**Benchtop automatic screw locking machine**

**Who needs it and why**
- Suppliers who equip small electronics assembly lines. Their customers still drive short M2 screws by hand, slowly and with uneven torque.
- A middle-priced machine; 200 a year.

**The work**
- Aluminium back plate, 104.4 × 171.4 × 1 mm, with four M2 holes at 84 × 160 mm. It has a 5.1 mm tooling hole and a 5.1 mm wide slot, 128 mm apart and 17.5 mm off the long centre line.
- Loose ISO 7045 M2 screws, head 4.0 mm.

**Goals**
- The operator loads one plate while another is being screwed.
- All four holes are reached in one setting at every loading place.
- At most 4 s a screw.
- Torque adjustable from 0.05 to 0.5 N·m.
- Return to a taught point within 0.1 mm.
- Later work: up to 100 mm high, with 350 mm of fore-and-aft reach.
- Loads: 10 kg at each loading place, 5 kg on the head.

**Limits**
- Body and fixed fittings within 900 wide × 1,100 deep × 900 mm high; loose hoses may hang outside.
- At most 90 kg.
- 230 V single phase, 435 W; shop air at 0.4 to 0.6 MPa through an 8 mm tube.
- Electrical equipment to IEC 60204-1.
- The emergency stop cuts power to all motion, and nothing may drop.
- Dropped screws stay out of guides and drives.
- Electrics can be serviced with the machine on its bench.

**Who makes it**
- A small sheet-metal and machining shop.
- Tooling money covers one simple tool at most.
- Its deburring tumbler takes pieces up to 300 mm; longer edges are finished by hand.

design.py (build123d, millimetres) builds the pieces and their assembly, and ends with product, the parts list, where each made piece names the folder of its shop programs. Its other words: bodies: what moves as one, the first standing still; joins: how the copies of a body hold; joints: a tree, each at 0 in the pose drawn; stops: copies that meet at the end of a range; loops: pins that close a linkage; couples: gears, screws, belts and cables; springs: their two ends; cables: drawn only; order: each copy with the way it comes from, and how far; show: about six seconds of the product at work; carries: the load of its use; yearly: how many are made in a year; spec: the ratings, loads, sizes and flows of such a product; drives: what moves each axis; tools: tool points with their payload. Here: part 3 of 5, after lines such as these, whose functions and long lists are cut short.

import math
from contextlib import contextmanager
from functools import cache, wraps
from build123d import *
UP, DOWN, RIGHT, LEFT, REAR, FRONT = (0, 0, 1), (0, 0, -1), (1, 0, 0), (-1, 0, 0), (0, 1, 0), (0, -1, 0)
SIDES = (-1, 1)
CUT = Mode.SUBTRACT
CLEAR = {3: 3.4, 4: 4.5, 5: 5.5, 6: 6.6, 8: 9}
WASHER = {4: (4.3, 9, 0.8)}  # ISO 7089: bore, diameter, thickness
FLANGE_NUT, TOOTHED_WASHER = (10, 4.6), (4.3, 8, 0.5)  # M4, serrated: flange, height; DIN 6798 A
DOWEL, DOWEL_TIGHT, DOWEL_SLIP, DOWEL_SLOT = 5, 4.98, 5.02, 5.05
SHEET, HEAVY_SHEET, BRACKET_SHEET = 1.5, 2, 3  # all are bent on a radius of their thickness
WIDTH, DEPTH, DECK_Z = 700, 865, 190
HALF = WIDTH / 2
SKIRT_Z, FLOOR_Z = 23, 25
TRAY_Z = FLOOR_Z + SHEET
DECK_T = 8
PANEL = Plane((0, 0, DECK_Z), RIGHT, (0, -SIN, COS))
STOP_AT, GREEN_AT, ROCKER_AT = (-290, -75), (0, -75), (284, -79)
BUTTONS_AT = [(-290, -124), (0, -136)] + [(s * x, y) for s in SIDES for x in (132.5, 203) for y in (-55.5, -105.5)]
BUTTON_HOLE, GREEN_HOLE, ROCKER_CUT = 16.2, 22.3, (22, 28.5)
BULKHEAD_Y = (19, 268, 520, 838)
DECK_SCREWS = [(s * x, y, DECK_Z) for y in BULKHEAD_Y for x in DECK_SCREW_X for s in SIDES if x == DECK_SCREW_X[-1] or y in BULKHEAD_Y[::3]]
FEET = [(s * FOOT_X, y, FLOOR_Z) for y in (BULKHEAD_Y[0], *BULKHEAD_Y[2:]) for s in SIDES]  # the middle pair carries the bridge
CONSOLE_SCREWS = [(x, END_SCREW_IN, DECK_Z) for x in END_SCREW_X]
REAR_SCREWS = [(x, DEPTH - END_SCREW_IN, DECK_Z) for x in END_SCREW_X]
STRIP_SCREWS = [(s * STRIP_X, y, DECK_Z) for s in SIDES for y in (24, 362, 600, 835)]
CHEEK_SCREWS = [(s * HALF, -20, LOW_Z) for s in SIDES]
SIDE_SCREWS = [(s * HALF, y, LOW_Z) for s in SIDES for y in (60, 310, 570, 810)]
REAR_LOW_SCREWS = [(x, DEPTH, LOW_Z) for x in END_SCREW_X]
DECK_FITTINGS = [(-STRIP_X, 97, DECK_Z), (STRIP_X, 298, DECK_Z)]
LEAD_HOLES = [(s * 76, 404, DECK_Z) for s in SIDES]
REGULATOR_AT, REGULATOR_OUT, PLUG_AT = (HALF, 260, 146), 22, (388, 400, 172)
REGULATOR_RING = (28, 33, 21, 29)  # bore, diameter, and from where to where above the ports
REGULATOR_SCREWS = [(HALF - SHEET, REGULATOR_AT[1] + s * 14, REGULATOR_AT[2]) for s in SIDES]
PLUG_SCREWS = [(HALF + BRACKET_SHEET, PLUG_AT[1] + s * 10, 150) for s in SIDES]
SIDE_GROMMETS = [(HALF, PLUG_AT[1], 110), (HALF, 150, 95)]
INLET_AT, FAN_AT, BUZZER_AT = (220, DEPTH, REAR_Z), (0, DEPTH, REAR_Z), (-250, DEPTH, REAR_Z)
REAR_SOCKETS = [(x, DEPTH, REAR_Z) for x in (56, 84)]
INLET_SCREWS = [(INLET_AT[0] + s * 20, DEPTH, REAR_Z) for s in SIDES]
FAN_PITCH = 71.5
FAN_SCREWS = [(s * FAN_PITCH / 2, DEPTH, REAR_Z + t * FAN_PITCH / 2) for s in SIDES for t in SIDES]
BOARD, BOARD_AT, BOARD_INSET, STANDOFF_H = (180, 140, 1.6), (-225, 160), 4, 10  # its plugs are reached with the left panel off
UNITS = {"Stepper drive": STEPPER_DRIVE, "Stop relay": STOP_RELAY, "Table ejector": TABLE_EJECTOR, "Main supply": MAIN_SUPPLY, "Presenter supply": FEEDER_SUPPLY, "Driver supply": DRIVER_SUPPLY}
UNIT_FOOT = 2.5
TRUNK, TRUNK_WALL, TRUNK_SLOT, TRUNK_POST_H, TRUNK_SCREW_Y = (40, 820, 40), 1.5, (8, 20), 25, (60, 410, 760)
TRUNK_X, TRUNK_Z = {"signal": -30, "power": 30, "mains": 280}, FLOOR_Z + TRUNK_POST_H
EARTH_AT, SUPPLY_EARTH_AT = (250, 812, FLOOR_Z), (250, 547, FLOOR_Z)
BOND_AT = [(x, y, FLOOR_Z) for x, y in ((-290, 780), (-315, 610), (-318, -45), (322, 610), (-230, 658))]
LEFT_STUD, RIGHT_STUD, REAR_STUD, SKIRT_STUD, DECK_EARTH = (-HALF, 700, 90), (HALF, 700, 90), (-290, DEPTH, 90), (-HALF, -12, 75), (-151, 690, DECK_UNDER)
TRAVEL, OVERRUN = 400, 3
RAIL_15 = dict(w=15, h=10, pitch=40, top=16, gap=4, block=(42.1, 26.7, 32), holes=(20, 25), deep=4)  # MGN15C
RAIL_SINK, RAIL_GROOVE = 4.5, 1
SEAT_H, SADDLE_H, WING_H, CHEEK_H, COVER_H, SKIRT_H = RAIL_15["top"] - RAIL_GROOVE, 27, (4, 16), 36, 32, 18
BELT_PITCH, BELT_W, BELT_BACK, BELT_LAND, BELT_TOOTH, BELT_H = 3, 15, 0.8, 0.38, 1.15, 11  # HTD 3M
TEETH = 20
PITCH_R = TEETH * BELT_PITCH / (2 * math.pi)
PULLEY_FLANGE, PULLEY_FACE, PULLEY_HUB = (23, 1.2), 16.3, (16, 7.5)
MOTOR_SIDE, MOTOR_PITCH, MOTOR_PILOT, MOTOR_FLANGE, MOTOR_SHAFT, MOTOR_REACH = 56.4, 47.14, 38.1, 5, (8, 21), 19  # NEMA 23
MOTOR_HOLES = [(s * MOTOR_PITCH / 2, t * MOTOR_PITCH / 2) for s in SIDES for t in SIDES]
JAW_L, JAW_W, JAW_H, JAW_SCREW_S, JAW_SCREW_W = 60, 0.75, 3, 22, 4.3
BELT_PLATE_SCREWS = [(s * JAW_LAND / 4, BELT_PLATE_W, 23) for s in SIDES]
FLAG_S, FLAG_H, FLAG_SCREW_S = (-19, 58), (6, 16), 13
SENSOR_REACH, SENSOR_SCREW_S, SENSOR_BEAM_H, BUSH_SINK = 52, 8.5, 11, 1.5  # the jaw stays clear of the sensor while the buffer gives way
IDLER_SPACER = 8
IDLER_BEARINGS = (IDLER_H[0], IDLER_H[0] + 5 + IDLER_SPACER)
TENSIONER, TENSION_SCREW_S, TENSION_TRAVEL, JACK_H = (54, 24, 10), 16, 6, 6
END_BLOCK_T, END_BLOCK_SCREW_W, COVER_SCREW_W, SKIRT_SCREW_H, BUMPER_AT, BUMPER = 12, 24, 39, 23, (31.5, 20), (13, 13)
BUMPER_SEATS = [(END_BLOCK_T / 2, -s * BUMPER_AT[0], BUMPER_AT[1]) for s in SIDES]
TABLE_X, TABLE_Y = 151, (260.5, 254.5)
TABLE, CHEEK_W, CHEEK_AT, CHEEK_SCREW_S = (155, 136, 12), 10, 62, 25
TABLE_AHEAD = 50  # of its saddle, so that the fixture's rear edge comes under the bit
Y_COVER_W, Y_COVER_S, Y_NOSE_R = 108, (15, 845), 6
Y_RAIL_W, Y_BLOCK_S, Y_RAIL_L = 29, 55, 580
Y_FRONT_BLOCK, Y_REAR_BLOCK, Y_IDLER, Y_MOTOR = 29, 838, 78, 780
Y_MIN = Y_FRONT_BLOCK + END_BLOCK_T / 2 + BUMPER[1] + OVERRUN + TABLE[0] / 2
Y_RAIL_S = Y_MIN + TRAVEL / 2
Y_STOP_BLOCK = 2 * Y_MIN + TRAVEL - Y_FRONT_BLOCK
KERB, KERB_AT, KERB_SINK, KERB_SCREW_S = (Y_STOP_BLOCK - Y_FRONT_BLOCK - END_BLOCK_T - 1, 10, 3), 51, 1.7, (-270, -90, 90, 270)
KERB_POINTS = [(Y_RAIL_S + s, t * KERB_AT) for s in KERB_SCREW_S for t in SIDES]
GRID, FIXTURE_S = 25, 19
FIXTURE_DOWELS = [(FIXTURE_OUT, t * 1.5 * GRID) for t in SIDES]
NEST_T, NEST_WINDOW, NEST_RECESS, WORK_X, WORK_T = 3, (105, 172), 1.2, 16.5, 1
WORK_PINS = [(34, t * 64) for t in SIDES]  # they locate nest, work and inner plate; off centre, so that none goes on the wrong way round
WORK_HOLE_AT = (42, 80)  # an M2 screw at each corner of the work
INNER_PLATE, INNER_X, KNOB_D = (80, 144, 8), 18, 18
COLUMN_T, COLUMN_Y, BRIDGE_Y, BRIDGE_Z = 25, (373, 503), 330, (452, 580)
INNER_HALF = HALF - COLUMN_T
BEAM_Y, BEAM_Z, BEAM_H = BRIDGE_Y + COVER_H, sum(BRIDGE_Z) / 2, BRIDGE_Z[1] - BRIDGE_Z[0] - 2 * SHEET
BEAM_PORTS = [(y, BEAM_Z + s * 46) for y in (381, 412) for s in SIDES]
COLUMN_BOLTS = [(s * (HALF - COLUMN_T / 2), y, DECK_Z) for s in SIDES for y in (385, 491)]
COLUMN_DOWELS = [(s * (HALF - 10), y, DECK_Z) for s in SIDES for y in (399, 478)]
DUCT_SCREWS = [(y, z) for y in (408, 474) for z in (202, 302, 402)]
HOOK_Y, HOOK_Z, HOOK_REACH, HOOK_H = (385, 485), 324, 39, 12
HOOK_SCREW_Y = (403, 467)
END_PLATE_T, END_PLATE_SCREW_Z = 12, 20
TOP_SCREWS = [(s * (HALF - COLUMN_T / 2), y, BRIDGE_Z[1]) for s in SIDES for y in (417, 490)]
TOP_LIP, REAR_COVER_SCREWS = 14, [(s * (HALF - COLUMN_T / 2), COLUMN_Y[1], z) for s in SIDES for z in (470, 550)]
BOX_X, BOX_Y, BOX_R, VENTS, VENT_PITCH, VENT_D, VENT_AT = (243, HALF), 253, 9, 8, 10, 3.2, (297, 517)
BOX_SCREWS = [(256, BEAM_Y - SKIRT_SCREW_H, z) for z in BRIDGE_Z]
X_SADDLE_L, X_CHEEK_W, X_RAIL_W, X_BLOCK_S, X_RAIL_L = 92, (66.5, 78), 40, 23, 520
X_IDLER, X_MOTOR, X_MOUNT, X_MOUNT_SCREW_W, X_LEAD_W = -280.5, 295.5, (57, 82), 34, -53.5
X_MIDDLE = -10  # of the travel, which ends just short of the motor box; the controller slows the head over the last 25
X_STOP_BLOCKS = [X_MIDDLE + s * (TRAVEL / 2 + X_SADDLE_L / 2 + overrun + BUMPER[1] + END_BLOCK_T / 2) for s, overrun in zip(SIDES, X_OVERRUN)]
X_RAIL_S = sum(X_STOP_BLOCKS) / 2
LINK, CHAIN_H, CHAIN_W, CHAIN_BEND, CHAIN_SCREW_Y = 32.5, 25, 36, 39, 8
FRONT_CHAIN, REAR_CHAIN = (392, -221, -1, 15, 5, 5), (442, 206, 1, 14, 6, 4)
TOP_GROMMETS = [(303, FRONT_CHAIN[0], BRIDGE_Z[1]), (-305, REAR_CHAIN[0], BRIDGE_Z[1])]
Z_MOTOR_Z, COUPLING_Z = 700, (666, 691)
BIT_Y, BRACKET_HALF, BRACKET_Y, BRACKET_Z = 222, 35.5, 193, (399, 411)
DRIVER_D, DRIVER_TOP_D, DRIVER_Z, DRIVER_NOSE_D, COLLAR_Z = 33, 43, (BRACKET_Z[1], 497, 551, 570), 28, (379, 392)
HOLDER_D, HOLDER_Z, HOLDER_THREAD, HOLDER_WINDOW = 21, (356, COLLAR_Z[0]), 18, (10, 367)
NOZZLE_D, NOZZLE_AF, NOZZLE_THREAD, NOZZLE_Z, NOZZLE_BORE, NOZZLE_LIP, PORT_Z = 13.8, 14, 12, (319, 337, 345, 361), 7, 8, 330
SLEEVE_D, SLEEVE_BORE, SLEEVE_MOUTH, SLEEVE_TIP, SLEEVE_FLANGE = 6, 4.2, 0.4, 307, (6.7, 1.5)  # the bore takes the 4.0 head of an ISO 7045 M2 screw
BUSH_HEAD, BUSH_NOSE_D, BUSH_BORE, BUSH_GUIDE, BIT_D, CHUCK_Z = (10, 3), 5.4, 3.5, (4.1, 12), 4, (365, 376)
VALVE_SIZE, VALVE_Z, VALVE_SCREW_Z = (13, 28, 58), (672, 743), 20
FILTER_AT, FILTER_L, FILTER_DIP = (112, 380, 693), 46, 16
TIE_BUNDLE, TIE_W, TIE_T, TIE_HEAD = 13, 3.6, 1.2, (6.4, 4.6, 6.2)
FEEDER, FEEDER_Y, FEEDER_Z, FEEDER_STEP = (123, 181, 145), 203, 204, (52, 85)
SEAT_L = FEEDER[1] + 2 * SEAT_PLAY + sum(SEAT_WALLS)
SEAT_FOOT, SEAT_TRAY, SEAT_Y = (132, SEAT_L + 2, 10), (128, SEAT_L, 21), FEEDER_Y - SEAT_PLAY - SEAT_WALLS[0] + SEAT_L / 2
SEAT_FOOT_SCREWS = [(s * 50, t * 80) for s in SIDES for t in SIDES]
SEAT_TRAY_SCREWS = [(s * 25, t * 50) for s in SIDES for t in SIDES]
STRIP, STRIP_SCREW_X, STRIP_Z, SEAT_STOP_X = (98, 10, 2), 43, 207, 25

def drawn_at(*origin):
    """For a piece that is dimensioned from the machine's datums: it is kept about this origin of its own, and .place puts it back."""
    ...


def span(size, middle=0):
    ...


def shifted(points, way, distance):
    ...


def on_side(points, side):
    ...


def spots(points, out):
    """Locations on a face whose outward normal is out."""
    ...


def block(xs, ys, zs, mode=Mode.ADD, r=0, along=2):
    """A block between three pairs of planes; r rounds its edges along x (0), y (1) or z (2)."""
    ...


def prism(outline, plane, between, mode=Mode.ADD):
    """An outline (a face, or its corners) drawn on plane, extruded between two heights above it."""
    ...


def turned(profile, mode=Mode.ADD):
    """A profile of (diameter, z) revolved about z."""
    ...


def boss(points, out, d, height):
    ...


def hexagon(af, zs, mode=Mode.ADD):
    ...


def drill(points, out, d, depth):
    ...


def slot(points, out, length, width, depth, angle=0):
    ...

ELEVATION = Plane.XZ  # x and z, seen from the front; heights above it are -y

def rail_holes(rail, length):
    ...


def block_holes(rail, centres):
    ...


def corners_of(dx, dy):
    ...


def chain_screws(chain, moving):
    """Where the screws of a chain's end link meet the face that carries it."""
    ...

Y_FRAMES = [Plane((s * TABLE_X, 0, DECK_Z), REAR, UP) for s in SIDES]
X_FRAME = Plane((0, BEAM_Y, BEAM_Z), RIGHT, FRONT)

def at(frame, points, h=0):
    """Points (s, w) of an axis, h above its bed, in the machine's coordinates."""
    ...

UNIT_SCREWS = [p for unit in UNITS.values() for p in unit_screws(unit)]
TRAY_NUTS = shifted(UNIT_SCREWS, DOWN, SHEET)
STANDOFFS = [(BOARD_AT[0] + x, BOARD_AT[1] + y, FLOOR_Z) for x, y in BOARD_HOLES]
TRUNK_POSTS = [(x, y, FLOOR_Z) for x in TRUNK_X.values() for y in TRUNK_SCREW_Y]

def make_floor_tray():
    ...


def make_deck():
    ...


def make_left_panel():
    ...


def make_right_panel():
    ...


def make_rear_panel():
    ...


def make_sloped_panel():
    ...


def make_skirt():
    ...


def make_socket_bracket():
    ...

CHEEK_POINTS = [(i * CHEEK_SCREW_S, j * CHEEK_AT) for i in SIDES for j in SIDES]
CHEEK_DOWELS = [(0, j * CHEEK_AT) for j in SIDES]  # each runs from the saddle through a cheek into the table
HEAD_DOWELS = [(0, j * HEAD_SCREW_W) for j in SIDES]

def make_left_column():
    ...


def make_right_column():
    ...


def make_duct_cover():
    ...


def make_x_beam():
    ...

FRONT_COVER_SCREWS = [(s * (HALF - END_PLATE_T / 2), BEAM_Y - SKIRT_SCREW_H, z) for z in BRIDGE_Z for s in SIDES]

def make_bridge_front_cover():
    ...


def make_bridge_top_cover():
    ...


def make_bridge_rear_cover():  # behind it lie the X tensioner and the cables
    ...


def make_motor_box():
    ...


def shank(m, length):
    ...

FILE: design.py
@cache
def make_coupling():
    length = COUPLING_Z[1] - COUPLING_Z[0]
    with BuildPart() as coupling:
        turned([(6, 0), (19, 0), (20, 0.5), (20, 8), (17, 8), (17, length - 8), (20, length - 8), (20, length - 0.5), (19, length), (8, length), (8, 12), (6, 12)])
        for z in (4, length - 4):  # each hub is slit and drawn shut by its own screw, which is left out
            block((0, 10), span(0.8), span(8, z), CUT)
    return coupling.part


@cache
def make_chain_link(end=False):
    """Pegs on the y axis, eyes at x = LINK."""
    half, r = CHAIN_W / 2, CHAIN_H / 2
    with BuildPart() as link:
        with BuildSketch(*[ELEVATION.offset(s * (half - 1.5)) for s in SIDES]):
            with Locations((LINK / 2, 0)):
                SlotCenterToCenter(LINK, CHAIN_H)
        extrude(amount=1.5, both=True)
        for x, way, layer in ((0, 1, (half - 1.6, half)), (LINK, -1, (half - 3, half - 1.4))):  # neighbours lap at half thickness
            with BuildSketch() as lap:
                with Locations((x, 0)):
                    Circle(r + 0.2)
                add(Face(Wire.make_polygon([(x - way * r, -r), (x + way * 0.9 * r, -r), (x + way * 0.3, 0), (x + way * 0.9 * r, r), (x - way * r, r)][::way])))
            for s in SIDES:
                prism(lap.sketch, ELEVATION, [s * w for w in layer], CUT)
        for s in SIDES:
            boss([(0, s * (half - 2), 0)], (0, s, 0), 5.8, 1.6)
            drill([(LINK, s * half, 0)], (0, s, 0), 6, 3)
        for s in SIDES[:1 if end else 2]:  # cross bars; an end link is screwed down by its floor
            block(span(7, LINK / 2), span(CHAIN_W - 4), (s * r, s * (r - 2)))
        if end:
            drill([(LINK / 2, s * CHAIN_SCREW_Y, -r) for s in SIDES], DOWN, CLEAR[3], 2)
    return link.part


# ================================================================ driver
@drawn_at(0, 0, DRIVER_Z[0])
def make_driver_body():
    seat, step, shoulder, top = DRIVER_Z
    with BuildPart() as body:
        turned([(10.2, CHUCK_Z[1] - 3), (HOLDER_THREAD, CHUCK_Z[1] - 3), (HOLDER_THREAD, COLLAR_Z[0]), (22, COLLAR_Z[0]), (22, COLLAR_Z[1]), (DRIVER_NOSE_D - 1, COLLAR_Z[1]), (DRIVER_NOSE_D - 1, seat), (DRIVER_D, seat),
                (DRIVER_D, step - 3), (DRIVER_TOP_D - 2, step), (DRIVER_TOP_D, step + 3), (DRIVER_TOP_D, shoulder), (26, top - 1), (23, top), (19, top), (19, top + 2), (16, top + 2), (16, top + 9), (0, top + 9),
                (0, seat + 10), (10.2, seat + 10)])
        for angle in range(15, 360, 30):  # flutes along the grip
            x, y = math.cos(math.radians(angle)), math.sin(math.radians(angle))
            drill([(x * (DRIVER_D / 2 + 2.4), y * (DRIVER_D / 2 + 2.4), step - 8)], UP, 6, step - seat - 30)
        block(span(0.6), (-DRIVER_TOP_D, -DRIVER_TOP_D / 2 + 0.5), (step + 24, shoulder), CUT)  # the seam of the two shells
        block(span(22), (-DRIVER_TOP_D, -DRIVER_TOP_D / 2 + 2), (step + 11, step + 18), CUT)  # speed window
        block((-DRIVER_TOP_D / 2 - 2.5, 0), span(10), (shoulder - 16, shoulder - 6), r=2, along=0)  # reversing switch
        drill([(17, -DRIVER_TOP_D / 2, step + 16), (-8, -DRIVER_TOP_D / 2, top - 8)], FRONT, 5.5, 11)  # the shells' screws
        drill([(0, -DRIVER_D / 2, seat + z) for z in (16, 22)] + [(0, -DRIVER_TOP_D / 2, step + 28)], FRONT, 2.5, 1.2)  # the gear case's screws and the lamp
    return body.part


@cache
def make_driver_spindle():
    with BuildPart() as spindle:
        turned([(0, 0), (9, 0), (10, 0.5), (10, DRIVER_Z[0] + 9.9 - CHUCK_Z[0]), (0, DRIVER_Z[0] + 9.9 - CHUCK_Z[0])])
        drill([(0, 0, 0)], DOWN, BIT_D, CHUCK_Z[1] - CHUCK_Z[0])
        block((0.5, 3), span(4), (CHUCK_Z[1] - CHUCK_Z[0] - 4, CHUCK_Z[1] - CHUCK_Z[0]))  # drives the bit's half-moon end
    return spindle.part


@cache
def make_bit():
    length, neck = CHUCK_Z[1] - SLEEVE_TIP - 1, NOZZLE_Z[3] - SLEEVE_TIP - 10
    with BuildPart() as bit:
        turned([(0, 0), (0.8, 0), (3, 2.2), (3, neck), (BIT_D - 0.04, neck + 1), (BIT_D - 0.04, length), (0, length)])
        block((0.48, 3), span(4), (length - 4, length), CUT)
        for s in SIDES:
            for t in SIDES:
                block((s * 0.3, s * 2), (t * 0.3, t * 2), (0, 3), CUT)
    return bit.part


@cache
def make_round_plug():  # GX16
    with BuildPart() as plug:
        turned([(16, 0), (19, 0), (19, 8.5), (15, 8.5), (15, 9.5), (17.5, 10), (17.5, 28), (13, 31), (13, 37), (0, 37), (0, 7.5), (16, 7.5)])
        with PolarLocations(9.9, 18):  # the coupling ring's knurl
            Cylinder(0.8, 7, align=(Align.CENTER, Align.CENTER, Align.MIN), mode=CUT)
        block(span(17), span(6), (32, 37))
        boss([(s * 6.5, -3, 34.5) for s in SIDES], FRONT, 3.6, 1.5)  # the cable clamp's screws
        drill([(0, 0, 37)], UP, 7, 17)
    return plug.part


@cache
def make_round_socket():  # GX16; its flange lies on z = 0 behind the panel
    with BuildPart() as socket:
        turned([(0, -7.5), (14, -7.5), (14, -2.5), (19, -2.5), (19, 0), (16, 0), (16, 11.5), (13.2, 11.5), (13.2, 2), (0, 2)])
    return socket.part


@cache
def make_elbow():  # push-in, M5 to a 6 mm tube; the tube leaves toward +y
    with BuildPart() as elbow:
        boss([(0, 0, -3.3)], UP, 5, 3.3)
        hexagon(8, (0, 5))
        boss([(0, 0, 5)], UP, 11, 18)
        with Locations((0, 0, 23)):
            Sphere(5.5)
        boss([(0, 0, 23)], REAR, 12, 14)
        boss([(0, 14, 23)], REAR, 9, 2)
        boss([(0, 16, 23)], REAR, 12.5, 1.5)
        drill([(0, 17.5, 23)], REAR, 6, 14)
        drill([(0, 17.5, 23)], REAR, 2.5, 18.5)
        drill([(0, 0, -3.3)], DOWN, 2.4, 26.3)
    return elbow.part


@cache
def make_head_valve():  # on z = 0 lies the face that is screwed to the cover
    t, width, length = VALVE_SIZE
    with BuildPart() as valve:
        block(span(width), span(length), (-t, 0), r=2)
        drill([(0, s * VALVE_SCREW_Z, 0) for s in SIDES], UP, 3, 6)
        boss([(0, length / 2, -t / 2)], REAR, 8, 3)
    return valve.part


@cache
def make_cable_tie():  # drawn tight, with its tail cut flush
    with BuildPart() as tie:
        Cylinder(TIE_BUNDLE / 2 + TIE_T, TIE_W)
        block(span(TIE_HEAD[0]), span(TIE_HEAD[1], (TIE_BUNDLE + TIE_T + TIE_HEAD[1]) / 2), span(TIE_HEAD[2]), r=TIE_T, along=1)
        Cylinder(TIE_BUNDLE / 2, TIE_W, mode=CUT)
    return tie.part


@cache
def make_inline_filter():
    with BuildPart() as body:
        half = [(6, 0), (10, 0), (10, 4), (17, 6), (17, 12), (15, 12)]
        turned(half + [(d, FILTER_L - z) for d, z in half[::-1]])
    return body.part


# ================================================================ presenter: origin at the middle of its front edge, on the floor of its seat
FEEDER_KNOBS = [((-15, 0, 22), FRONT), ((15, 0, 22), FRONT), ((-FEEDER[0] / 2, 40, 56), LEFT), ((-50, 24, FEEDER_STEP[1]), UP), ((24, FEEDER_STEP[0], 113), FRONT)]


def feeder_outline():
    (_, depth, high), (step_y, step_z) = FEEDER, FEEDER_STEP
    with BuildSketch() as outline:
        Polygon((0, 1), (depth, 1), (depth, high), (step_y, high), (step_y, step_z), (0, step_z), align=None)
        fillet(outline.vertices().filter_by(lambda v: v.Y > 10 and (v.X, v.Y) != FEEDER_STEP), 6)
    return outline.sketch


@cache
def make_feeder_body():
    (width, depth, high), (step_y, step_z) = FEEDER, FEEDER_STEP
    with BuildPart() as body:
        prism(feeder_outline(), Plane.YZ, span(width))
        block(span(width - 8), (4, depth - 4), (1, 3), CUT)
        boss([(s * 48, y, 0) for s in SIDES for y in (16, depth - 16)], UP, 14, 3)
        block(span(width - 8), (step_y + 18, depth - 8), (step_z - 10, high), CUT)  # hopper
        block(span(width - 4), (step_y + 16, depth), (high - 2, high), CUT)
        block(span(76), (0, step_y), (step_z - 6, step_z), CUT)
        block(span(26), (step_y, step_y + 18), (step_z - 6, step_z + 14), CUT)  # the rail comes through here
        block(span(30), (0, 1.5), (46, step_z), CUT)
        for s in SIDES:  # the front cover's slits, the side covers and their screws
            block(span(2, s * 37), (0, 3), (step_z - 12, step_z), CUT)
            for ys in ((0, 3.5), (depth - 3.5, depth)):
                block((s * (width / 2 - 2), s * width / 2), ys, (0, step_z - 20), CUT)
            drill([(s * width / 2, y, z) for y, z in ((14, 28), (14, 70), (66, 100), (66, 132), (166, 132), (166, 28))], (s, 0, 0), 6, 0.6)
        block((width / 2 - 2, width / 2), span(50, depth - 65), (high - 8, high), CUT)  # a finger lifts the lid here
        for point, out in FEEDER_KNOBS:
            drill([point], out, 3, 7)
    return body.part


@cache
def make_feeder_lid():
    with BuildPart() as lid:
        block(span(FEEDER[0] - 4), (FEEDER_STEP[0] + 16, FEEDER[1] - 6), (FEEDER[2] - 2, FEEDER[2] + 0.5))
        block(span(FEEDER[0] - 30), (FEEDER_STEP[0] + 26, FEEDER[1] - 20), (FEEDER[2], FEEDER[2] + 0.5), CUT, r=8)  # its window
    return lid.part


@cache
def make_feeder_escapement():
    """Guide plate, notched disc, holding plate, rail and light barrier."""
    (step_y, step_z), pickup = FEEDER_STEP, BIT_Y - FEEDER_Y
    with BuildPart() as plate:
        block(span(72), (1.5, step_y), (step_z - 6, step_z + 1), r=2)
        drill([(0, pickup + 13, step_z + 1)], UP, 31, 1.5)
        boss([(0, pickup + 13, step_z - 0.5)], UP, 30, 1.6)
        drill([(13 * math.sin(a), pickup + 13 - 13 * math.cos(a), step_z + 2) for a in (0, math.pi / 2, math.pi, -math.pi / 2)], UP, 2.2, 7)
        block(span(10), (step_y - 2, FEEDER[1] - 8), (step_z - 6, step_z + 1))
        block(span(2.2), (step_y - 4, FEEDER[1] - 8), (step_z - 4, step_z + 1), CUT)
        block((-7, 24), (pickup + 16, step_y), (step_z + 4, step_z + 5.5), r=3)
        block((20, 24), (pickup + 20, step_y - 4), (step_z, step_z + 14))
        boss([(s * 32, y, step_z + 1) for s in SIDES for y in (26, 44)] + [(s * 4, pickup + 10, step_z + 1) for s in SIDES], UP, 4.5, 1.5)
        for s in SIDES:
            block(span(9, s * 31), span(11, 9), (step_z, step_z + 8), r=1.5)
    return plate.part


@cache
def make_feeder_gate():
    with BuildPart() as gate:
        block(span(30), (0, 1.5), (46, FEEDER_STEP[1] - 1), r=2, along=1)
        block(span(5), (0, 1), (62, FEEDER_STEP[1]), CUT)
        boss([(s * 9.5, 0, 53) for s in SIDES], FRONT, 5, 1.5)
        drill([(-9, 0, 71)], FRONT, 3.5, 1)
    return gate.part


@cache
def make_feeder_switch():
    with BuildPart() as switch:
        block(span(16), span(22), (0, 1.5), r=1)
        prism([(-8, 1.5), (8, 1.5), (8, 4.5), (0, 2.5), (-8, 2)], Plane.YZ, span(11))
    return switch.part


@cache
def make_feeder_knob():
    with BuildPart() as knob:
        turned([*shank(3, 5), (8.5, 0), (8.5, 1), (6, 1), (6, 3), (5, 3.6), (0, 3.6)])
        hexagon(2.5, (2, 4), CUT)
    return knob.part


# ================================================================ controls: the panel's front on z = 0
@cache
def make_push_button():
    with BuildPart() as button:
        turned([(0, -26), (14, -26), (14, -15), (16, -15), (16, 0), (18, 0), (18, 0.8), (15, 2), (12.4, 2), (12.4, 1), (12, 1), (12, 3), (10.5, 3.8), (0, 3.8)])
        for s in SIDES:
            block(span(0.5, s * 4), span(2.8), (-33, -26))
    return button.part


@cache
def make_stop_body():
    with BuildPart() as body:
        turned([(0, -28), (15, -28), (15, -10), (16, -10), (16, 0), (20, 0), (20, 4), (18, 5), (12.2, 5), (12.2, 0), (0, 0)])
        for s in SIDES:
            block(span(2.8, s * 4), span(0.5), (-34, -28))
    return body.part


@cache
def make_stop_head():
    with BuildPart() as head:
        turned([(0, 4), (12, 4), (12, 10), (24, 10), (25, 11), (25, 20), (0, 20)])
        fillet(head.edges().filter_by(GeomType.CIRCLE).sort_by(Axis.Z)[-1], 4)
        drill([(0, 0, 20)], UP, 14, 0.6)
        with Locations((0, 0, 15)), PolarLocations(13.4, 12):  # flutes, to twist it free
            Cylinder(1.5, 10, mode=CUT)
    return head.part


@cache
def make_start_bezel():
    with BuildPart() as bezel:
        turned([(0, -45), (20, -45), (20, -18), (22, -18), (22, 0), (29.5, 0), (29.5, 9), (26.5, 11), (23.8, 11), (23.8, 5), (0, 5)])
        for s in SIDES:
            block(span(0.5, s * 6), span(2.8), (-51, -45))
    return bezel.part


@cache
def make_start_cap():
    with BuildPart() as cap:
        boss([(0, 0, 5)], UP, 23.5, 6)
        fillet(cap.edges().sort_by(Axis.Z)[-1], 0.8)
    return cap.part


@cache
def make_rocker_frame():
    with BuildPart() as frame:
        block(span(25), span(31), (0, 2.2), r=1)
        block(span(ROCKER_CUT[0] - 0.1), span(ROCKER_CUT[1] - 0.1), (-17, 0))
        for s in SIDES:  # snap barbs and tabs
            prism([(s * 14, -SHEET - 0.05), (s * 14.7, -SHEET - 0.05), (s * 14, -8)], Plane.YZ, span(8))
            for y in (0, 10):
                block(span(6.3, s * 5.5), span(0.8, y), (-26, -17))
        block(span(18.4), span(22.4), (-1, 2.2), CUT)
    return frame.part


@cache
def make_rocker():
    with BuildPart() as rocker:
        prism([(-11, -1), (11, -1), (11, 3), (0, 4), (-11, 7.5)], Plane.YZ, span(18))
    return rocker.part


@cache
def make_mains_inlet():  # IEC 60320 C14 with a fuse drawer
    with BuildPart() as inlet:
        block(span(31), span(36), (0, 3), r=2)
        block(span(50), span(10), (0, 3), r=4.9)
        block(span(27.3), span(31.8), (-22, 0), r=2.2)
        block(span(24), span(16, 5), (-13, 3), CUT, r=2)
        for x, y in ((-7, 3), (0, 7), (7, 3)):
            block(span(2, x), span(4, y), (-13, 0))
            block(span(0.8, x), span(4.8, y), (-31, -22))
        block(span(22), span(8, -10), (2, 3), CUT)
        drill([(s * 20, 0, 3) for s in SIDES], UP, CLEAR[3], 3)
    return inlet.part


@cache
def make_fan():
    with BuildPart() as fan:
        block(span(80), span(80), (-25, 0), r=5)
        drill([(0, 0, 0)], UP, 76, 25)
        boss([(0, 0, -1)], DOWN, 32, 24)
        block(span(78), span(3), (-25, -22))
        block(span(3), span(78), (-25, -22))
        with BuildSketch(Plane.XY.offset(-18)) as blades:
            with PolarLocations(25, 7):
                Rectangle(22, 9, rotation=20)
        extrude(amount=2)
        drill([(s * FAN_PITCH / 2, t * FAN_PITCH / 2, 0) for s in SIDES for t in SIDES], UP, 4, 25)
    return fan.part


@cache
def make_buzzer():
    with BuildPart() as buzzer:
        turned([(0, -30), (14, -30), (14, -14), (16, -14), (16, 0), (20, 0), (20, 7), (17, 9), (3, 9), (3, 5), (0, 5)])
    return buzzer.part

def make_flanged_unit(kind):
    """A boxed unit with a foot flange at each end and a row of terminals along its -x side"""
    (x, y, z), _, (_, reach) = kind
    with BuildPart() as unit:
        block(span(x), span(y), (0, UNIT_FOOT), r=2)
        block((6 - x / 2, x / 2), span(2 * reach - 10), (0, z))
        block((-x / 2, 6 - x / 2), span(2 * reach - 20), (0, 20))
        drill([(0, s * reach, 0) for s in SIDES], DOWN, CLEAR[3], UNIT_FOOT)
    return unit.part


def make_power_supply(kind):
    """An enclosed supply with a mounting foot at each end, and its terminals along the -y edge"""
    (x, y, z), _, reach = kind
    with BuildPart() as supply:
        block(span(x), span(2 * reach[1] + 12), (0, UNIT_FOOT), r=2)
        block(span(x), span(y), (0, z))
        block(span(x - 6), (-y / 2, 12 - y / 2), (16, z), CUT)
        for k in range(-2, 3):
            block(span(x - 16), span(3, 8 + 8 * k), (z - 1, z), CUT)
        drill([(*p, 0) for p in corners_of(*reach)], DOWN, CLEAR[3], UNIT_FOOT)
    return supply.part


@cache
def make_trunking():  # slotted; its hooked fingers keep the leads in
    (width, length, high), t, (gap, pitch) = TRUNK, TRUNK_WALL, TRUNK_SLOT
    with BuildPart() as trunking:
        block(span(width), (0, length), (0, high))
        block(span(width - 2 * t), (0, length), (t, high - t), CUT)
        block(span(width - 10), (0, length), (t, high), CUT)
        with Locations(*[(0, y, high / 4) for y in range(pitch, length, pitch)]):
            Box(width, gap, high, align=(Align.CENTER, Align.CENTER, Align.MIN), mode=CUT)
        drill([(0, y, 0) for y in TRUNK_SCREW_Y], DOWN, CLEAR[3], t)
    return trunking.part


@cache
def make_ring_terminal():
    with BuildPart() as terminal:
        turned([(4.3, 0), (8, 0), (8, 0.8), (4.3, 0.8)])
        block((3, 10), span(4), (0, 0.8))
        boss([(9, 0, 2.6)], RIGHT, 5, 9)
    return terminal.part


# ================================================================ air set: origin on the side panel, z up
@cache
def make_regulator():
    x, (neck, _, _, top) = REGULATOR_OUT, REGULATOR_RING
    with BuildPart() as body:
        with Locations((x, 0, top)):  # the knob
            Cone(neck / 2, 13, 53 - top, align=(Align.CENTER, Align.CENTER, Align.MIN))
        drill([(x + 14.5 * math.cos(math.radians(angle)), 14.5 * math.sin(math.radians(angle)), 53) for angle in range(0, 360, 45)], UP, 4, 20)
        block((0, x + 20), span(40), (-18, 18), r=4)
        boss([(x, 0, 18)], UP, 30, 3)
        boss([(x, 0, 18)], UP, neck, top - 18)
        boss([(x, 0, -18)], DOWN, 32, 62)  # bowl and drain
        boss([(x, 0, -80)], DOWN, 10, 12)
        boss([(x, 20, 0)], REAR, 15, 16)  # supply, 8 mm
        drill([(x, 36, 0)], REAR, 8, 14)
        boss([(x, -20, 0)], FRONT, 11, 12)  # the outlet's tee, 6 mm
        boss([(x, -32, -18)], UP, 12, 36)
        drill([(x, -32, 18)], UP, 6, 36)
        drill([(0, s * 14, 0) for s in SIDES], LEFT, 4, 8)
        drill([(x + 20, 0, 0)], RIGHT, 10, 9)
    return body.part


@cache
def make_regulator_ring():
    bore, d, low, high = REGULATOR_RING
    with BuildPart() as ring:
        turned([(bore, low), (d, low), (d, high - 1), (d - 2, high), (bore, high)])
        with Locations((0, 0, high)), PolarLocations(d / 2 + 0.8, 12):
            Cylinder(1.6, 2 * (high - low - 2), mode=CUT)
    return ring.part


@cache
def make_gauge():
    with BuildPart() as gauge:
        turned([(0, -7), (10, -7), (10, 0), (12, 0), (12, 5), (38, 5), (42, 7), (42, 27), (40, 28), (37, 28), (37, 26), (0, 26)])
    return gauge.part


@cache
def make_deck_fitting():  # M8, for a 6 mm hose at each end
    with BuildPart() as fitting:
        turned([(3.5, -16), (6, -16), (6, -9), (8, -9), (8, 0), (15, 0), (15, 2), (9, 7), (9, 13), (11, 14), (11, 22), (9.5, 23), (3.5, 23)])
        hexagon(11, (2, 5.5))
        hexagon(10, (9, 12))
        drill([(0, 0, 23)], UP, 3.5, 39)
    return fitting.part


@cache
def make_ball_knob():
    with BuildPart() as knob:
        with Locations((0, 0, 7.5)):
            Sphere(KNOB_D / 2)
        block(span(KNOB_D), span(KNOB_D), (-5, 0), CUT)
        drill([(0, 0, 0)], DOWN, 4, 10)
    return knob.part


@cache
def make_work_plate():
    with BuildPart() as plate:
        block(span(NEST_WINDOW[0] - 0.6), span(NEST_WINDOW[1] - 0.6), (0, WORK_T), r=2.5)
        (x, front), (_, rear) = WORK_PINS  # its tooling hole and slot
        drill([(x - WORK_X, front, 0)], DOWN, DOWEL + 0.1, WORK_T)
        slot([(x - WORK_X, rear, 0)], DOWN, 7, DOWEL + 0.1, WORK_T, 90)
        drill([(*p, 0) for p in corners_of(*WORK_HOLE_AT)], DOWN, 2, WORK_T)
    return plate.part


# ================================================================ the machine, in the order in which it is built
PLACES, BODIES, JOINS, STEPS = {}, {"frame": []}, [], [[]]
JOINTS, LOOPS, COUPLES, DRIVES, STOPS = [], [], [], [], []
# Screws in the tables, the head, the belt drives and the presenter's seat go in with medium thread locker.


def fit(name, places, body="frame"):
    """Notes where copies of a piece stand and what carries them, and gives their names."""
    known = PLACES.setdefault(name, [])
    copies = [f"{name}-{len(known) + k + 1}" for k in range(len(places))]
    known += places
    BODIES.setdefault(body, []).extend(copies)
    return copies


def put(copies, way, travel=60):
    STEPS[-1].append({"put": copies, "from": list(way), "travel": travel})
    return copies


def join(copies, other, how):
    JOINS.extend([copy, other, how] for copy in copies)


@contextmanager
def built_aside(name, way, travel):
    STEPS.append([])
    yield
    steps = STEPS.pop()
    steps[0] = {"put": steps[0]["put"]}
    STEPS[-1].append({"group": name, "steps": steps})
    put(["@" + name], way, travel)


def cap_screws(m, length, points, out, body="frame"):
    return put(fit(f"Cap screw M{m}x{length}", spots(points, out), body), out, length + 20)


def button_screws(m, length, points, out, body="frame"):
    return put(fit(f"Button screw M{m}x{length}", spots(points, out), body), out, length + 20)


def rail_screws(length, points, out, blocks, along, push, body="frame"):
    """The screws under the guide blocks go in while these are pushed along the rail."""
    centres = [PLACES[name][int(number) - 1].position for name, number in (copy.rsplit("-", 1) for copy in blocks)]
    covered = [p for p in points if any(abs((Vector(p) - c).dot(Vector(along))) < 26 for c in centres)]
    cap_screws(3, length, [p for p in points if p not in covered], out, body)
    cap_screws(3, length, covered, out, body)
    STEPS[-1][-1]["aside"] = {copy: list(Vector(along) * push) for copy in blocks}


def dowels(points, out, host, body="frame", name="Dowel"):
    pins = put(fit(name, spots(points, out), body), out, 30)
    join(pins, host, "press")
    return pins


def clinch_nuts(m, points, out, host, body="frame"):
    join(put(fit(f"Clinch nut M{m}", spots(points, out), body), out, 10), host, "press")


def washers(m, points, out, body="frame"):
    """Lays washers on points, and gives the places of their screws."""
    put(fit(f"Washer M{m}", spots(points, out), body), out, 20)
    return shifted(points, out, WASHER[m][2])


def cable_bushes(points, out, host, body="frame"):
    join(put(fit("Cable bush", spots(points, out), body), out, 20), host, "press")


def earth_stud(point, inward, host, turn):
    """A flush stud with one ring terminal under a serrated nut; the coat is masked round it."""
    place = spots([point], inward)[0]
    join(put(fit("Earth stud", [place]), back(inward), 20), host, "press")
    put(fit("Earth terminal", [place * Pos(0, 0, SHEET) * Rot(0, 0, turn)]), inward, 20)
    put(fit("Flange nut", [place * Pos(0, 0, SHEET + 0.8)]), inward, 20)


def grommets(name, points, out, host, body="frame"):
    join(put(fit(name, spots(points, out), body), out, 20), host, "snap")


def back(way):
    return tuple(-Vector(way))


def belt_axis(name, body, frame, now, low, rails, end_blocks, idler, motor):
    """Guides, belt drive, home sensor and saddle of X, Y1 or Y2; low is where the saddle's travel starts and now where it stands."""
    kind, bed, out, along, across = name[0], frame.location, tuple(frame.z_dir), tuple(frame.x_dir), tuple(frame.y_dir)
    rail_s, rail_w, rail_l, block_s = rails
    centres = [(now + i * block_s, j * rail_w) for j in SIDES for i in SIDES]
    for j in SIDES:
        _, *blocks = put(fit(f"{kind} rail", [bed * Pos(rail_s, j * rail_w, -RAIL_GROOVE)]) + fit(f"{kind} guide block", [bed * Pos(s, w, -RAIL_GROOVE) for s, w in centres if w * j > 0], body), out)
        rail_screws(12, at(frame, [(rail_s + s, j * rail_w) for s in rail_holes(RAIL_15, rail_l)], RAIL_15["h"] - RAIL_SINK - RAIL_GROOVE), out, blocks, along, 2 * block_s + 55)
    sensor = low + TRAVEL + SENSOR_REACH
    cable_bushes(at(frame, [(sensor, 0)], -BUSH_SINK), out, "X beam-1" if kind == "X" else "Deck-1")
    put(fit("Home sensor", [bed * Pos(sensor, 0)]), out)
    button_screws(3, 8, at(frame, [(sensor + t * SENSOR_SCREW_S, 0) for t in SIDES], 2), out)

    with built_aside(f"{name} tensioner", back(out), 100):
        put(fit("Tensioner", [bed * Pos(idler, 0, -DECK_T)]), out)
        put(fit("Idler post", [bed * Pos(idler, 0)]), out)
        button_screws(4, 6, washers(4, at(frame, [(idler, 0)], -DECK_T - TENSIONER[2]), back(out)), back(out))
        put(fit("Jack screw", spots(at(frame, [(idler - TENSION_SCREW_S - 2 - 16, 0)], -DECK_T - JACK_H), back(along))), back(along), 30)  # a hex key sets each run of the belt to 35 N; the motor's shaft may carry 75 N across
    cap_screws(4, 16, washers(4, at(frame, [(idler + t * TENSION_SCREW_S, 0) for t in SIDES], -DECK_T - TENSIONER[2]), back(out)), back(out))
    with built_aside(f"{name} idler", out, 60):
        wheel = put(fit("Idler pulley", [bed * Pos(idler, 0)], f"{name} idler"), out)
        for h, way in zip(IDLER_BEARINGS, (back(out), out)):
            if way == out:
                put(fit("Idler spacer", [bed * Pos(idler, 0, h - IDLER_SPACER)]), out, 20)
            rings = put(fit("Idler bearing outer ring", [bed * Pos(idler, 0, h)], f"{name} idler") + fit("Idler bearing inner ring", [bed * Pos(idler, 0, h)]), way, 20)
            join(rings[:1], wheel[0], "press")
    STEPS[-1].append({"put": fit("Idler clip", [bed * Pos(idler, 0, IDLER_BEARINGS[1] + 5)]), "from": list(back(along)), "travel": 20})

    if kind == "X":  # this motor stands in front of its belt, the others behind their bed
        put(fit("X motor mount", [bed * Pos(motor, 0)]), out)
        cap_screws(5, 30, at(frame, [(motor, t * X_MOUNT_SCREW_W) for t in SIDES], BELT_H + MOTOR_REACH - 7), out)
    side = 1 if kind == "X" else -1
    flange, behind = bed * Pos(motor, 0, BELT_H + side * MOTOR_REACH) * Rot(0, 90 + 90 * side, 0), tuple(frame.z_dir * side)
    hub = MOTOR_REACH - PULLEY_FACE / 2 - PULLEY_FLANGE[1] - PULLEY_HUB[1]
    with built_aside(f"{name} motor", behind, 100):
        unit = put(fit(f"{kind} motor", [flange]) + fit(f"{kind} motor rotor", [flange], f"{name} rotor"), out)
        pulley = put(fit("Motor pulley", [flange * Pos(0, 0, hub)], f"{name} rotor"), back(behind), 30)
        put(fit("Set screw", [flange * Pos(MOTOR_SHAFT[0] / 2 + 3.5, 0, hub + PULLEY_HUB[1] / 2) * Rot(0, 90, 0)], f"{name} rotor"), tuple(frame.x_dir * -side), 20)
        put(fit("Set screw", [flange * Pos(0, MOTOR_SHAFT[0] / 2 + 4, hub + PULLEY_HUB[1] / 2) * Rot(-90, 0, 0)], f"{name} rotor"), across, 20)
    put(fit("Cap screw M5x12", spots(at(frame, [(motor + s, w) for s, w in MOTOR_HOLES], BELT_H + side * (MOTOR_REACH + MOTOR_FLANGE)), behind)), behind, 100)
    belt = fit(f"{kind} belt", [bed * Pos(idler, 0)])
    STEPS[-1].append({"put": belt, "in_place": "wound"})

    for k, s in enumerate(end_blocks):
        place = bed * Pos(s, 0) * Rot(0, 0, 180 * bool(k))
        with built_aside(f"{name} end block {k + 1}", out, 60):
            put(fit("End block", [place]), out)
            if k < 2:
                seats = BUMPER_SEATS if kind == "X" and k else BUMPER_SEATS[:1]
                put(fit("Bumper", [place * Pos(*seat) * Rot(0, 90, 0) for seat in seats]), back(along) if k else along, 20)
    cap_screws(4, 30, at(frame, [(s, t * END_BLOCK_SCREW_W) for s in end_blocks for t in SIDES], COVER_H - SHEET - 8), out)

    here = [bed * Pos(now, 0)]
    with built_aside(f"{name} jaw", out, 40):  # the belt's ends are clamped in the open, before the saddle goes on
        jaw = put(fit("Belt jaw", here, body), out)
        put(fit("Home flag", here, body), back(across), 20)
        button_screws(3, 5, at(frame, [(now + t * FLAG_SCREW_S, JAW_W - SHEET) for t in SIDES], BELT_H), back(across), body)
    put(fit("Belt plate", here, body), out, 40)
    button_screws(3, 8, [at(frame, [(now + s, w + BRACKET_SHEET)], h)[0] for s, w, h in BELT_PLATE_SCREWS], across, body)
    saddles = put(fit(f"{kind} saddle", here, body), out)
    cap_screws(3, 12, at(frame, block_holes(RAIL_15, centres), SADDLE_H - 3.5), out, body)
    button_screws(3, 12, at(frame, [(now + t * JAW_SCREW_S, JAW_SCREW_W) for t in SIDES], SADDLE_H), out, body)

    torque = 1.9  # holding; a third of it is left at full speed
    JOINTS.append({"name": name, "type": "slide", "on": "frame", "moves": body, "at": at(frame, [(now, 0)], SEAT_H)[0], "axis": along, "range": [low - now, low + TRAVEL - now]})
    JOINTS.extend({"name": f"{name} {part}", "type": "hinge", "on": "frame", "moves": f"{name} {part}", "at": at(frame, [(s, 0)], BELT_H)[0], "axis": out} for part, s in (("rotor", motor), ("idler", idler)))
    COUPLES.append({"follows": f"{name} rotor", "drive": name, "ratio": -360 / (TEETH * BELT_PITCH), "between": [pulley[0], jaw[0]], "belt": belt[0]})
    COUPLES.append({"follows": f"{name} idler", "drive": f"{name} rotor", "between": [wheel[0], pulley[0]], "belt": belt[0]})
    DRIVES.append({"joint": name, "by": unit, "rated": round(1000 * torque / 3 / PITCH_R), "peak": round(1000 * torque / PITCH_R), "speed": 600})
    return saddles[0]


def panel_parts(names, points, out, m):
    """Controls that go in from the front of a panel and have a nut behind it."""
    put([copy for name in names for copy in fit(name, spots(points, out))], out, 70)
    put(fit(f"Panel nut M{m}", spots(shifted(points, out, -SHEET), back(out))), back(out), 60)


def build_deck():
    STEPS[-1].append({"put": fit("Deck", make_deck.place)})
    cable_bushes(LEAD_HOLES, UP, "Deck-1")
    earth, t = spots([DECK_EARTH], DOWN)[0], TOOTHED_WASHER[2]
    put(fit("Toothed washer", [earth]), DOWN, 20)  # this one bites through the oxide, the other locks the screw
    put(fit("Earth terminal", [earth * Pos(0, 0, t) * Rot(0, 0, 180)]), DOWN, 20)
    put(fit("Toothed washer", [earth * Pos(0, 0, t + 0.8)]), DOWN, 20)
    button_screws(4, 8, shifted([DECK_EARTH], DOWN, 2 * t + 0.8), DOWN)
    for name, body, frame, now in zip(("Y1", "Y2"), TABLES, Y_FRAMES, TABLE_Y):
        put(fit("Kerb", [frame.location * Pos(Y_RAIL_S, t * KERB_AT, 0) for t in SIDES]), UP)
        button_screws(3, 6, at(frame, KERB_POINTS, KERB[2] - KERB_SINK), UP)
        carrier = belt_axis(name, body, frame, now + TABLE_AHEAD, Y_MIN, (Y_RAIL_S, Y_RAIL_W, Y_RAIL_L, Y_BLOCK_S), (Y_FRONT_BLOCK, Y_STOP_BLOCK, Y_REAR_BLOCK), Y_IDLER, Y_MOTOR)
        dowels(at(frame, [(now + s, w) for s, w in CHEEK_DOWELS], WING_H[0]), UP, carrier, body, "Long dowel")
        put(fit("Y cover", [frame.location]), UP)
        button_screws(3, 6, at(frame, [(Y_REAR_BLOCK, t * COVER_SCREW_W) for t in SIDES], COVER_H), UP)
        for t in SIDES:
            button_screws(3, 6, at(frame, [(Y_FRONT_BLOCK, t * Y_COVER_W / 2)], SKIRT_SCREW_H), tuple(frame.y_dir * t))
        put(fit("Cheek", [frame.location * Pos(now, t * CHEEK_AT, WING_H[1]) for t in SIDES], body), UP)
        table = put(fit("Table", [frame.location * Pos(now, 0, CHEEK_H)], body), UP)
        cap_screws(4, 35, at(frame, [(now + s, w) for s, w in CHEEK_POINTS], CHEEK_H + TABLE[2] - 4.5), UP, body)
        TABLE_DOWELS[body] = dowels(at(frame, [(now + FIXTURE_S + y, 0) for _, y in FIXTURE_DOWELS], CHEEK_H + TABLE[2] - 8), UP, table[0], body)

    put(fit("Seat foot", [Pos(0, SEAT_Y, DECK_Z)]), UP)
    cap_screws(5, 12, [(x, SEAT_Y + y, DECK_Z + SEAT_FOOT[2] - 5.5) for x, y in SEAT_FOOT_SCREWS], UP)
    put(fit("Seat tray", [Pos(0, SEAT_Y, DECK_Z + SEAT_FOOT[2])]), UP)
    button_screws(4, 12, [(x, SEAT_Y + y, FEEDER_Z) for x, y in SEAT_TRAY_SCREWS], UP)
    origin = Pos(0, FEEDER_Y, FEEDER_Z)
    presenter = [copy for name, places in (("Presenter", [Pos()]), ("Presenter lid", [Pos()]), ("Presenter escapement", [Pos()]), ("Presenter gate", [Pos()]),
                                           ("Presenter switch", [Pos(49, 26, FEEDER_STEP[1])]), ("Presenter knob", [spots([point], out)[0] for point, out in FEEDER_KNOBS]))
                 for copy in fit(name, [origin * place for place in places])]
    put(presenter, UP)
    front, rear = span(SEAT_L, SEAT_Y)
    put(fit("Stop screw", spots([(s * SEAT_STOP_X, FEEDER_Y - 6, STRIP_Z) for s in SIDES], FRONT)), FRONT, 20)
    with built_aside("presenter clamp", REAR, 30):
        cap_screws(4, 16, [(0, FEEDER_Y + FEEDER[1] + 16, STRIP_Z)], REAR)
        put(fit("Nut M4", spots([(0, rear, STRIP_Z)], REAR)), FRONT, 30)
    put(fit("Seat strip", [Pos(0, front, STRIP_Z)]), FRONT, 30)
    cap_screws(4, 6, [(s * STRIP_SCREW_X, front - STRIP[2], STRIP_Z) for s in SIDES], FRONT)


def close_sides():
    """The side panels come last: until then the leads of the deck, the console, the rear and the head are plugged in through the open sides."""
    with built_aside("left side", LEFT, 60):
        earth_stud(LEFT_STUD, RIGHT, put(fit("Left panel", make_left_panel.place), LEFT)[0], 180)
    with built_aside("right side", RIGHT, 60):
        panel = put(fit("Right panel", make_right_panel.place), RIGHT)
        clinch_nuts(3, shifted(PLUG_SCREWS, LEFT, BRACKET_SHEET + SHEET), LEFT, panel[0])
        earth_stud(RIGHT_STUD, LEFT, panel[0], 180)
        air = Pos(*REGULATOR_AT)
        put(fit("Regulator", [air]) + fit("Regulator ring", [air * Pos(REGULATOR_OUT, 0)]), RIGHT)
        put(fit("Gauge", [air * Pos(REGULATOR_OUT + 20, 0, 0) * Rot(0, 90, 0)]), RIGHT, 30)
        button_screws(4, 8, REGULATOR_SCREWS, LEFT)
        put(fit("Socket bracket", make_socket_bracket.place), RIGHT)
        button_screws(3, 6, PLUG_SCREWS, RIGHT)
        put(fit("Round socket", spots(shifted([PLUG_AT], DOWN, BRACKET_SHEET), UP)), DOWN, 30)
        put(fit("Panel nut M16", spots([PLUG_AT], UP)), UP, 30)
        grommets("Small grommet", SIDE_GROMMETS, RIGHT, "Right panel-1")
    for s in SIDES:
        STEPS[-1].append({"put": fit("Button screw M3x6", spots(on_side(STRIP_SCREWS, s), UP)), "path": [[0, 0, 30], [s * 120, 0, 0]]})
        button_screws(3, 5, on_side(SIDE_SCREWS, s), (s, 0, 0))
    put(fit("Deck fitting", spots(DECK_FITTINGS, UP)), UP, 40)  # vacuum and blow ports for fixtures that need them; these two hold their work on pins
    put(fit("Round plug", [Pos(*PLUG_AT) * Pos(0, 0, 3)]), UP, 30)


def build_bridge():
    dowels(shifted(COLUMN_DOWELS, DOWN, DECK_T), UP, "Deck-1")
    with built_aside("bridge", UP, 60):
        cable_bushes(at(X_FRAME, [(X_MOTOR, X_LEAD_W)]), FRONT, put(fit("X beam", make_x_beam.place), UP)[0])
        carrier = belt_axis("X", "head", X_FRAME, 0, X_MIDDLE - TRAVEL / 2, (X_RAIL_S, X_RAIL_W, X_RAIL_L, X_BLOCK_S), X_STOP_BLOCKS, X_IDLER, X_MOTOR)
        dowels(at(X_FRAME, HEAD_DOWELS, CHEEK_H - 8), FRONT, carrier, "head")
        for s, name, make in ((-1, "Left column", make_left_column), (1, "Right column", make_right_column)):
            put(fit(name, make.place), (s, 0, 0), 30)
            cap_screws(6, 30, [(s * (HALF - 7), y, z) for y, z in BEAM_PORTS], (s, 0, 0))
    cap_screws(8, 25, shifted(COLUMN_BOLTS, DOWN, DECK_T), DOWN)
    for s in SIDES:
        inward, out = (-s, 0, 0), (s, 0, 0)
        put(fit("Duct cover", [Pos(s * (INNER_HALF - SHEET / 2), 0) * make_duct_cover.place[0]]), inward, 30)
        button_screws(3, 6, [(s * (INNER_HALF - SHEET), y, z) for y, z in DUCT_SCREWS], inward)
        put(fit("Pendant hook", [Pos(s * HALF, sum(HOOK_Y) / 2, HOOK_Z) * Rot(0, 0, 90 - 90 * s)]), out)
        button_screws(3, 8, [(s * (HALF + BRACKET_SHEET), y, HOOK_Z) for y in HOOK_SCREW_Y], out)
    plates = [s * (HALF - END_PLATE_T / 2) for s in SIDES]
    put(fit("Bridge end plate", [Pos(x, BRIDGE_Y + SHEET, BEAM_Z) for x in plates]), FRONT)
    cap_screws(4, 40, [(x, BRIDGE_Y + SHEET + 10, BEAM_Z + t * END_PLATE_SCREW_Z) for x in plates for t in SIDES], FRONT)
    with built_aside("front cover", FRONT, 120):
        cover = put(fit("Bridge front cover", make_bridge_front_cover.place), FRONT)
        for point, inward in zip(BOX_SCREWS, (UP, DOWN)):
            clinch_nuts(3, shifted([point], inward, SHEET), inward, cover[0])
    with built_aside("motor box", FRONT, 120):
        box = put(fit("Motor box", make_motor_box.place), FRONT)
        for s, x in zip(SIDES, (BOX_X[0], BOX_X[1] - SHEET)):
            join(put(fit("Motor box side", [Pos(x, BRIDGE_Y, BEAM_Z)]), (s, 0, 0), 20), box[0], "weld")
    for k, out in enumerate((DOWN, UP)):
        button_screws(3, 6, [FRONT_COVER_SCREWS[2 * k]], out)
        button_screws(3, 8, shifted([FRONT_COVER_SCREWS[2 * k + 1]], out, SHEET), out)
        button_screws(3, 5, shifted([BOX_SCREWS[k]], out, SHEET), out)
    with built_aside("top cover", UP, 60):
        cover = put(fit("Bridge top cover", make_bridge_top_cover.place), UP)
        clinch_nuts(3, shifted(chain_screws(REAR_CHAIN, False), DOWN, SHEET), DOWN, cover[0])
        grommets("Large grommet", TOP_GROMMETS, UP, cover[0])
    button_screws(3, 6, TOP_SCREWS, UP)
    put(fit("Bridge rear cover", make_bridge_rear_cover.place), REAR, 120)
    button_screws(3, 6, shifted(REAR_COVER_SCREWS, REAR, SHEET), REAR)


def build_electrics():
    """The open tray stands on its feet and is wired from above. All its units are held by socket screws from above, which an angled key reaches through the open sides."""
    with built_aside("tray", UP, 30):
        tray = put(fit("Floor tray", make_floor_tray.place), UP)
        join(put(fit("Standoff", spots(STANDOFFS, UP)) + fit("Trunking post", spots(TRUNK_POSTS, UP)), DOWN, 30), tray[0], "press")
        clinch_nuts(3, TRAY_NUTS, DOWN, tray[0])
        clinch_nuts(3, shifted(REAR_LOW_SCREWS, FRONT, 2 * SHEET), FRONT, tray[0])
        for s in SIDES:
            clinch_nuts(3, shifted(on_side(CHEEK_SCREWS + SIDE_SCREWS, s), (-s, 0, 0), 2 * SHEET), (-s, 0, 0), tray[0])
        for point, turn in [(EARTH_AT, 180), (SUPPLY_EARTH_AT, 180)] + [(point, 90) for point in BOND_AT]:
            earth_stud(point, UP, tray[0], turn)
        for k, y in enumerate(BULKHEAD_Y):
            with built_aside(f"bulkhead {k + 1}", UP, 60):  # the first is turned round, which leaves room for a key at the Y belts' jack screws
                bulkhead = put(fit("Bulkhead", [Pos(0, y, TRAY_Z) * Rot(0, 0, 180 * (k == 0))]), UP)
                clinch_nuts(4, shifted([p for p in DECK_SCREWS if p[1] == y], DOWN, DECK_T + HEAVY_SHEET), DOWN, bulkhead[0])
            join(bulkhead, tray[0], "weld")
        put(fit("Foot", spots(FEET, UP)), DOWN, 40)
        put(fit("Nut M8", spots(shifted(FEET, UP, SHEET + HEAVY_SHEET), UP)), UP, 30)
    for name, (_, places, _) in UNITS.items():
        put(fit(name, [Pos(x, y, TRAY_Z) for x, y in places]), UP, 170)
    button_screws(3, 6, shifted(UNIT_SCREWS, UP, UNIT_FOOT), UP)
    put(fit("Controller board", [Pos(*BOARD_AT, FLOOR_Z + STANDOFF_H)]), UP, 170)
    button_screws(3, 6, shifted(STANDOFFS, UP, STANDOFF_H + BOARD[2]), UP)
    put(fit("Trunking", [Pos(x, 0, TRUNK_Z) for x in TRUNK_X.values()]), REAR, DEPTH + 10)
    button_screws(3, 6, shifted(TRUNK_POSTS, UP, TRUNK_POST_H + TRUNK_WALL), UP)


def build_base():
    with built_aside("deck", UP, 100):
        build_deck()
        build_bridge()
    for y in BULKHEAD_Y:
        button_screws(4, 12, [p for p in DECK_SCREWS if p[1] == y], UP)

    with built_aside("console", FRONT, 120):
        panel, out = put(fit("Sloped panel", make_sloped_panel.place), UP), tuple(PANEL.z_dir)
        join(put(fit("Skirt", make_skirt.place), DOWN), panel[0], "weld")
        earth_stud(SKIRT_STUD, RIGHT, "Skirt-1", 90)
        panel_parts(["Push button"], at(PANEL, BUTTONS_AT), out, 16)
        panel_parts(["Stop button", "Stop button head"], at(PANEL, [STOP_AT]), out, 16)
        panel_parts(["Start button", "Start button cap"], at(PANEL, [GREEN_AT]), out, 22)
        place = spots(at(PANEL, [ROCKER_AT]), out)
        join(put(fit("Mains switch", place) + fit("Mains switch rocker", place), out)[:1], panel[0], "snap")
    button_screws(3, 6, CONSOLE_SCREWS, UP)
    for s in SIDES:
        button_screws(3, 5, on_side(CHEEK_SCREWS, s), (s, 0, 0))

    with built_aside("rear", REAR, 80):
        panel = put(fit("Rear panel", make_rear_panel.place), REAR)
        clinch_nuts(3, shifted(INLET_SCREWS, FRONT, SHEET), FRONT, panel[0])
        earth_stud(REAR_STUD, FRONT, panel[0], 90)
        put(fit("Mains inlet", spots([INLET_AT], REAR)), REAR)
        button_screws(3, 6, shifted(INLET_SCREWS, REAR, 3), REAR)
        put(fit("Fan", spots(shifted([FAN_AT], FRONT, SHEET), REAR)), FRONT)
        button_screws(4, 12, FAN_SCREWS, REAR)
        panel_parts(["Buzzer"], [BUZZER_AT], REAR, 16)
        put(fit("Round socket", spots(shifted(REAR_SOCKETS, FRONT, SHEET), REAR)), FRONT, 30)
        put(fit("Panel nut M16", spots(REAR_SOCKETS, REAR)), REAR, 30)
    button_screws(3, 6, REAR_SCREWS, UP)
    button_screws(3, 5, REAR_LOW_SCREWS, REAR)


def upright(x, y, z):
    """For a rail or block that runs along z and faces the front."""
    return Plane((x, y, z), UP, FRONT).location
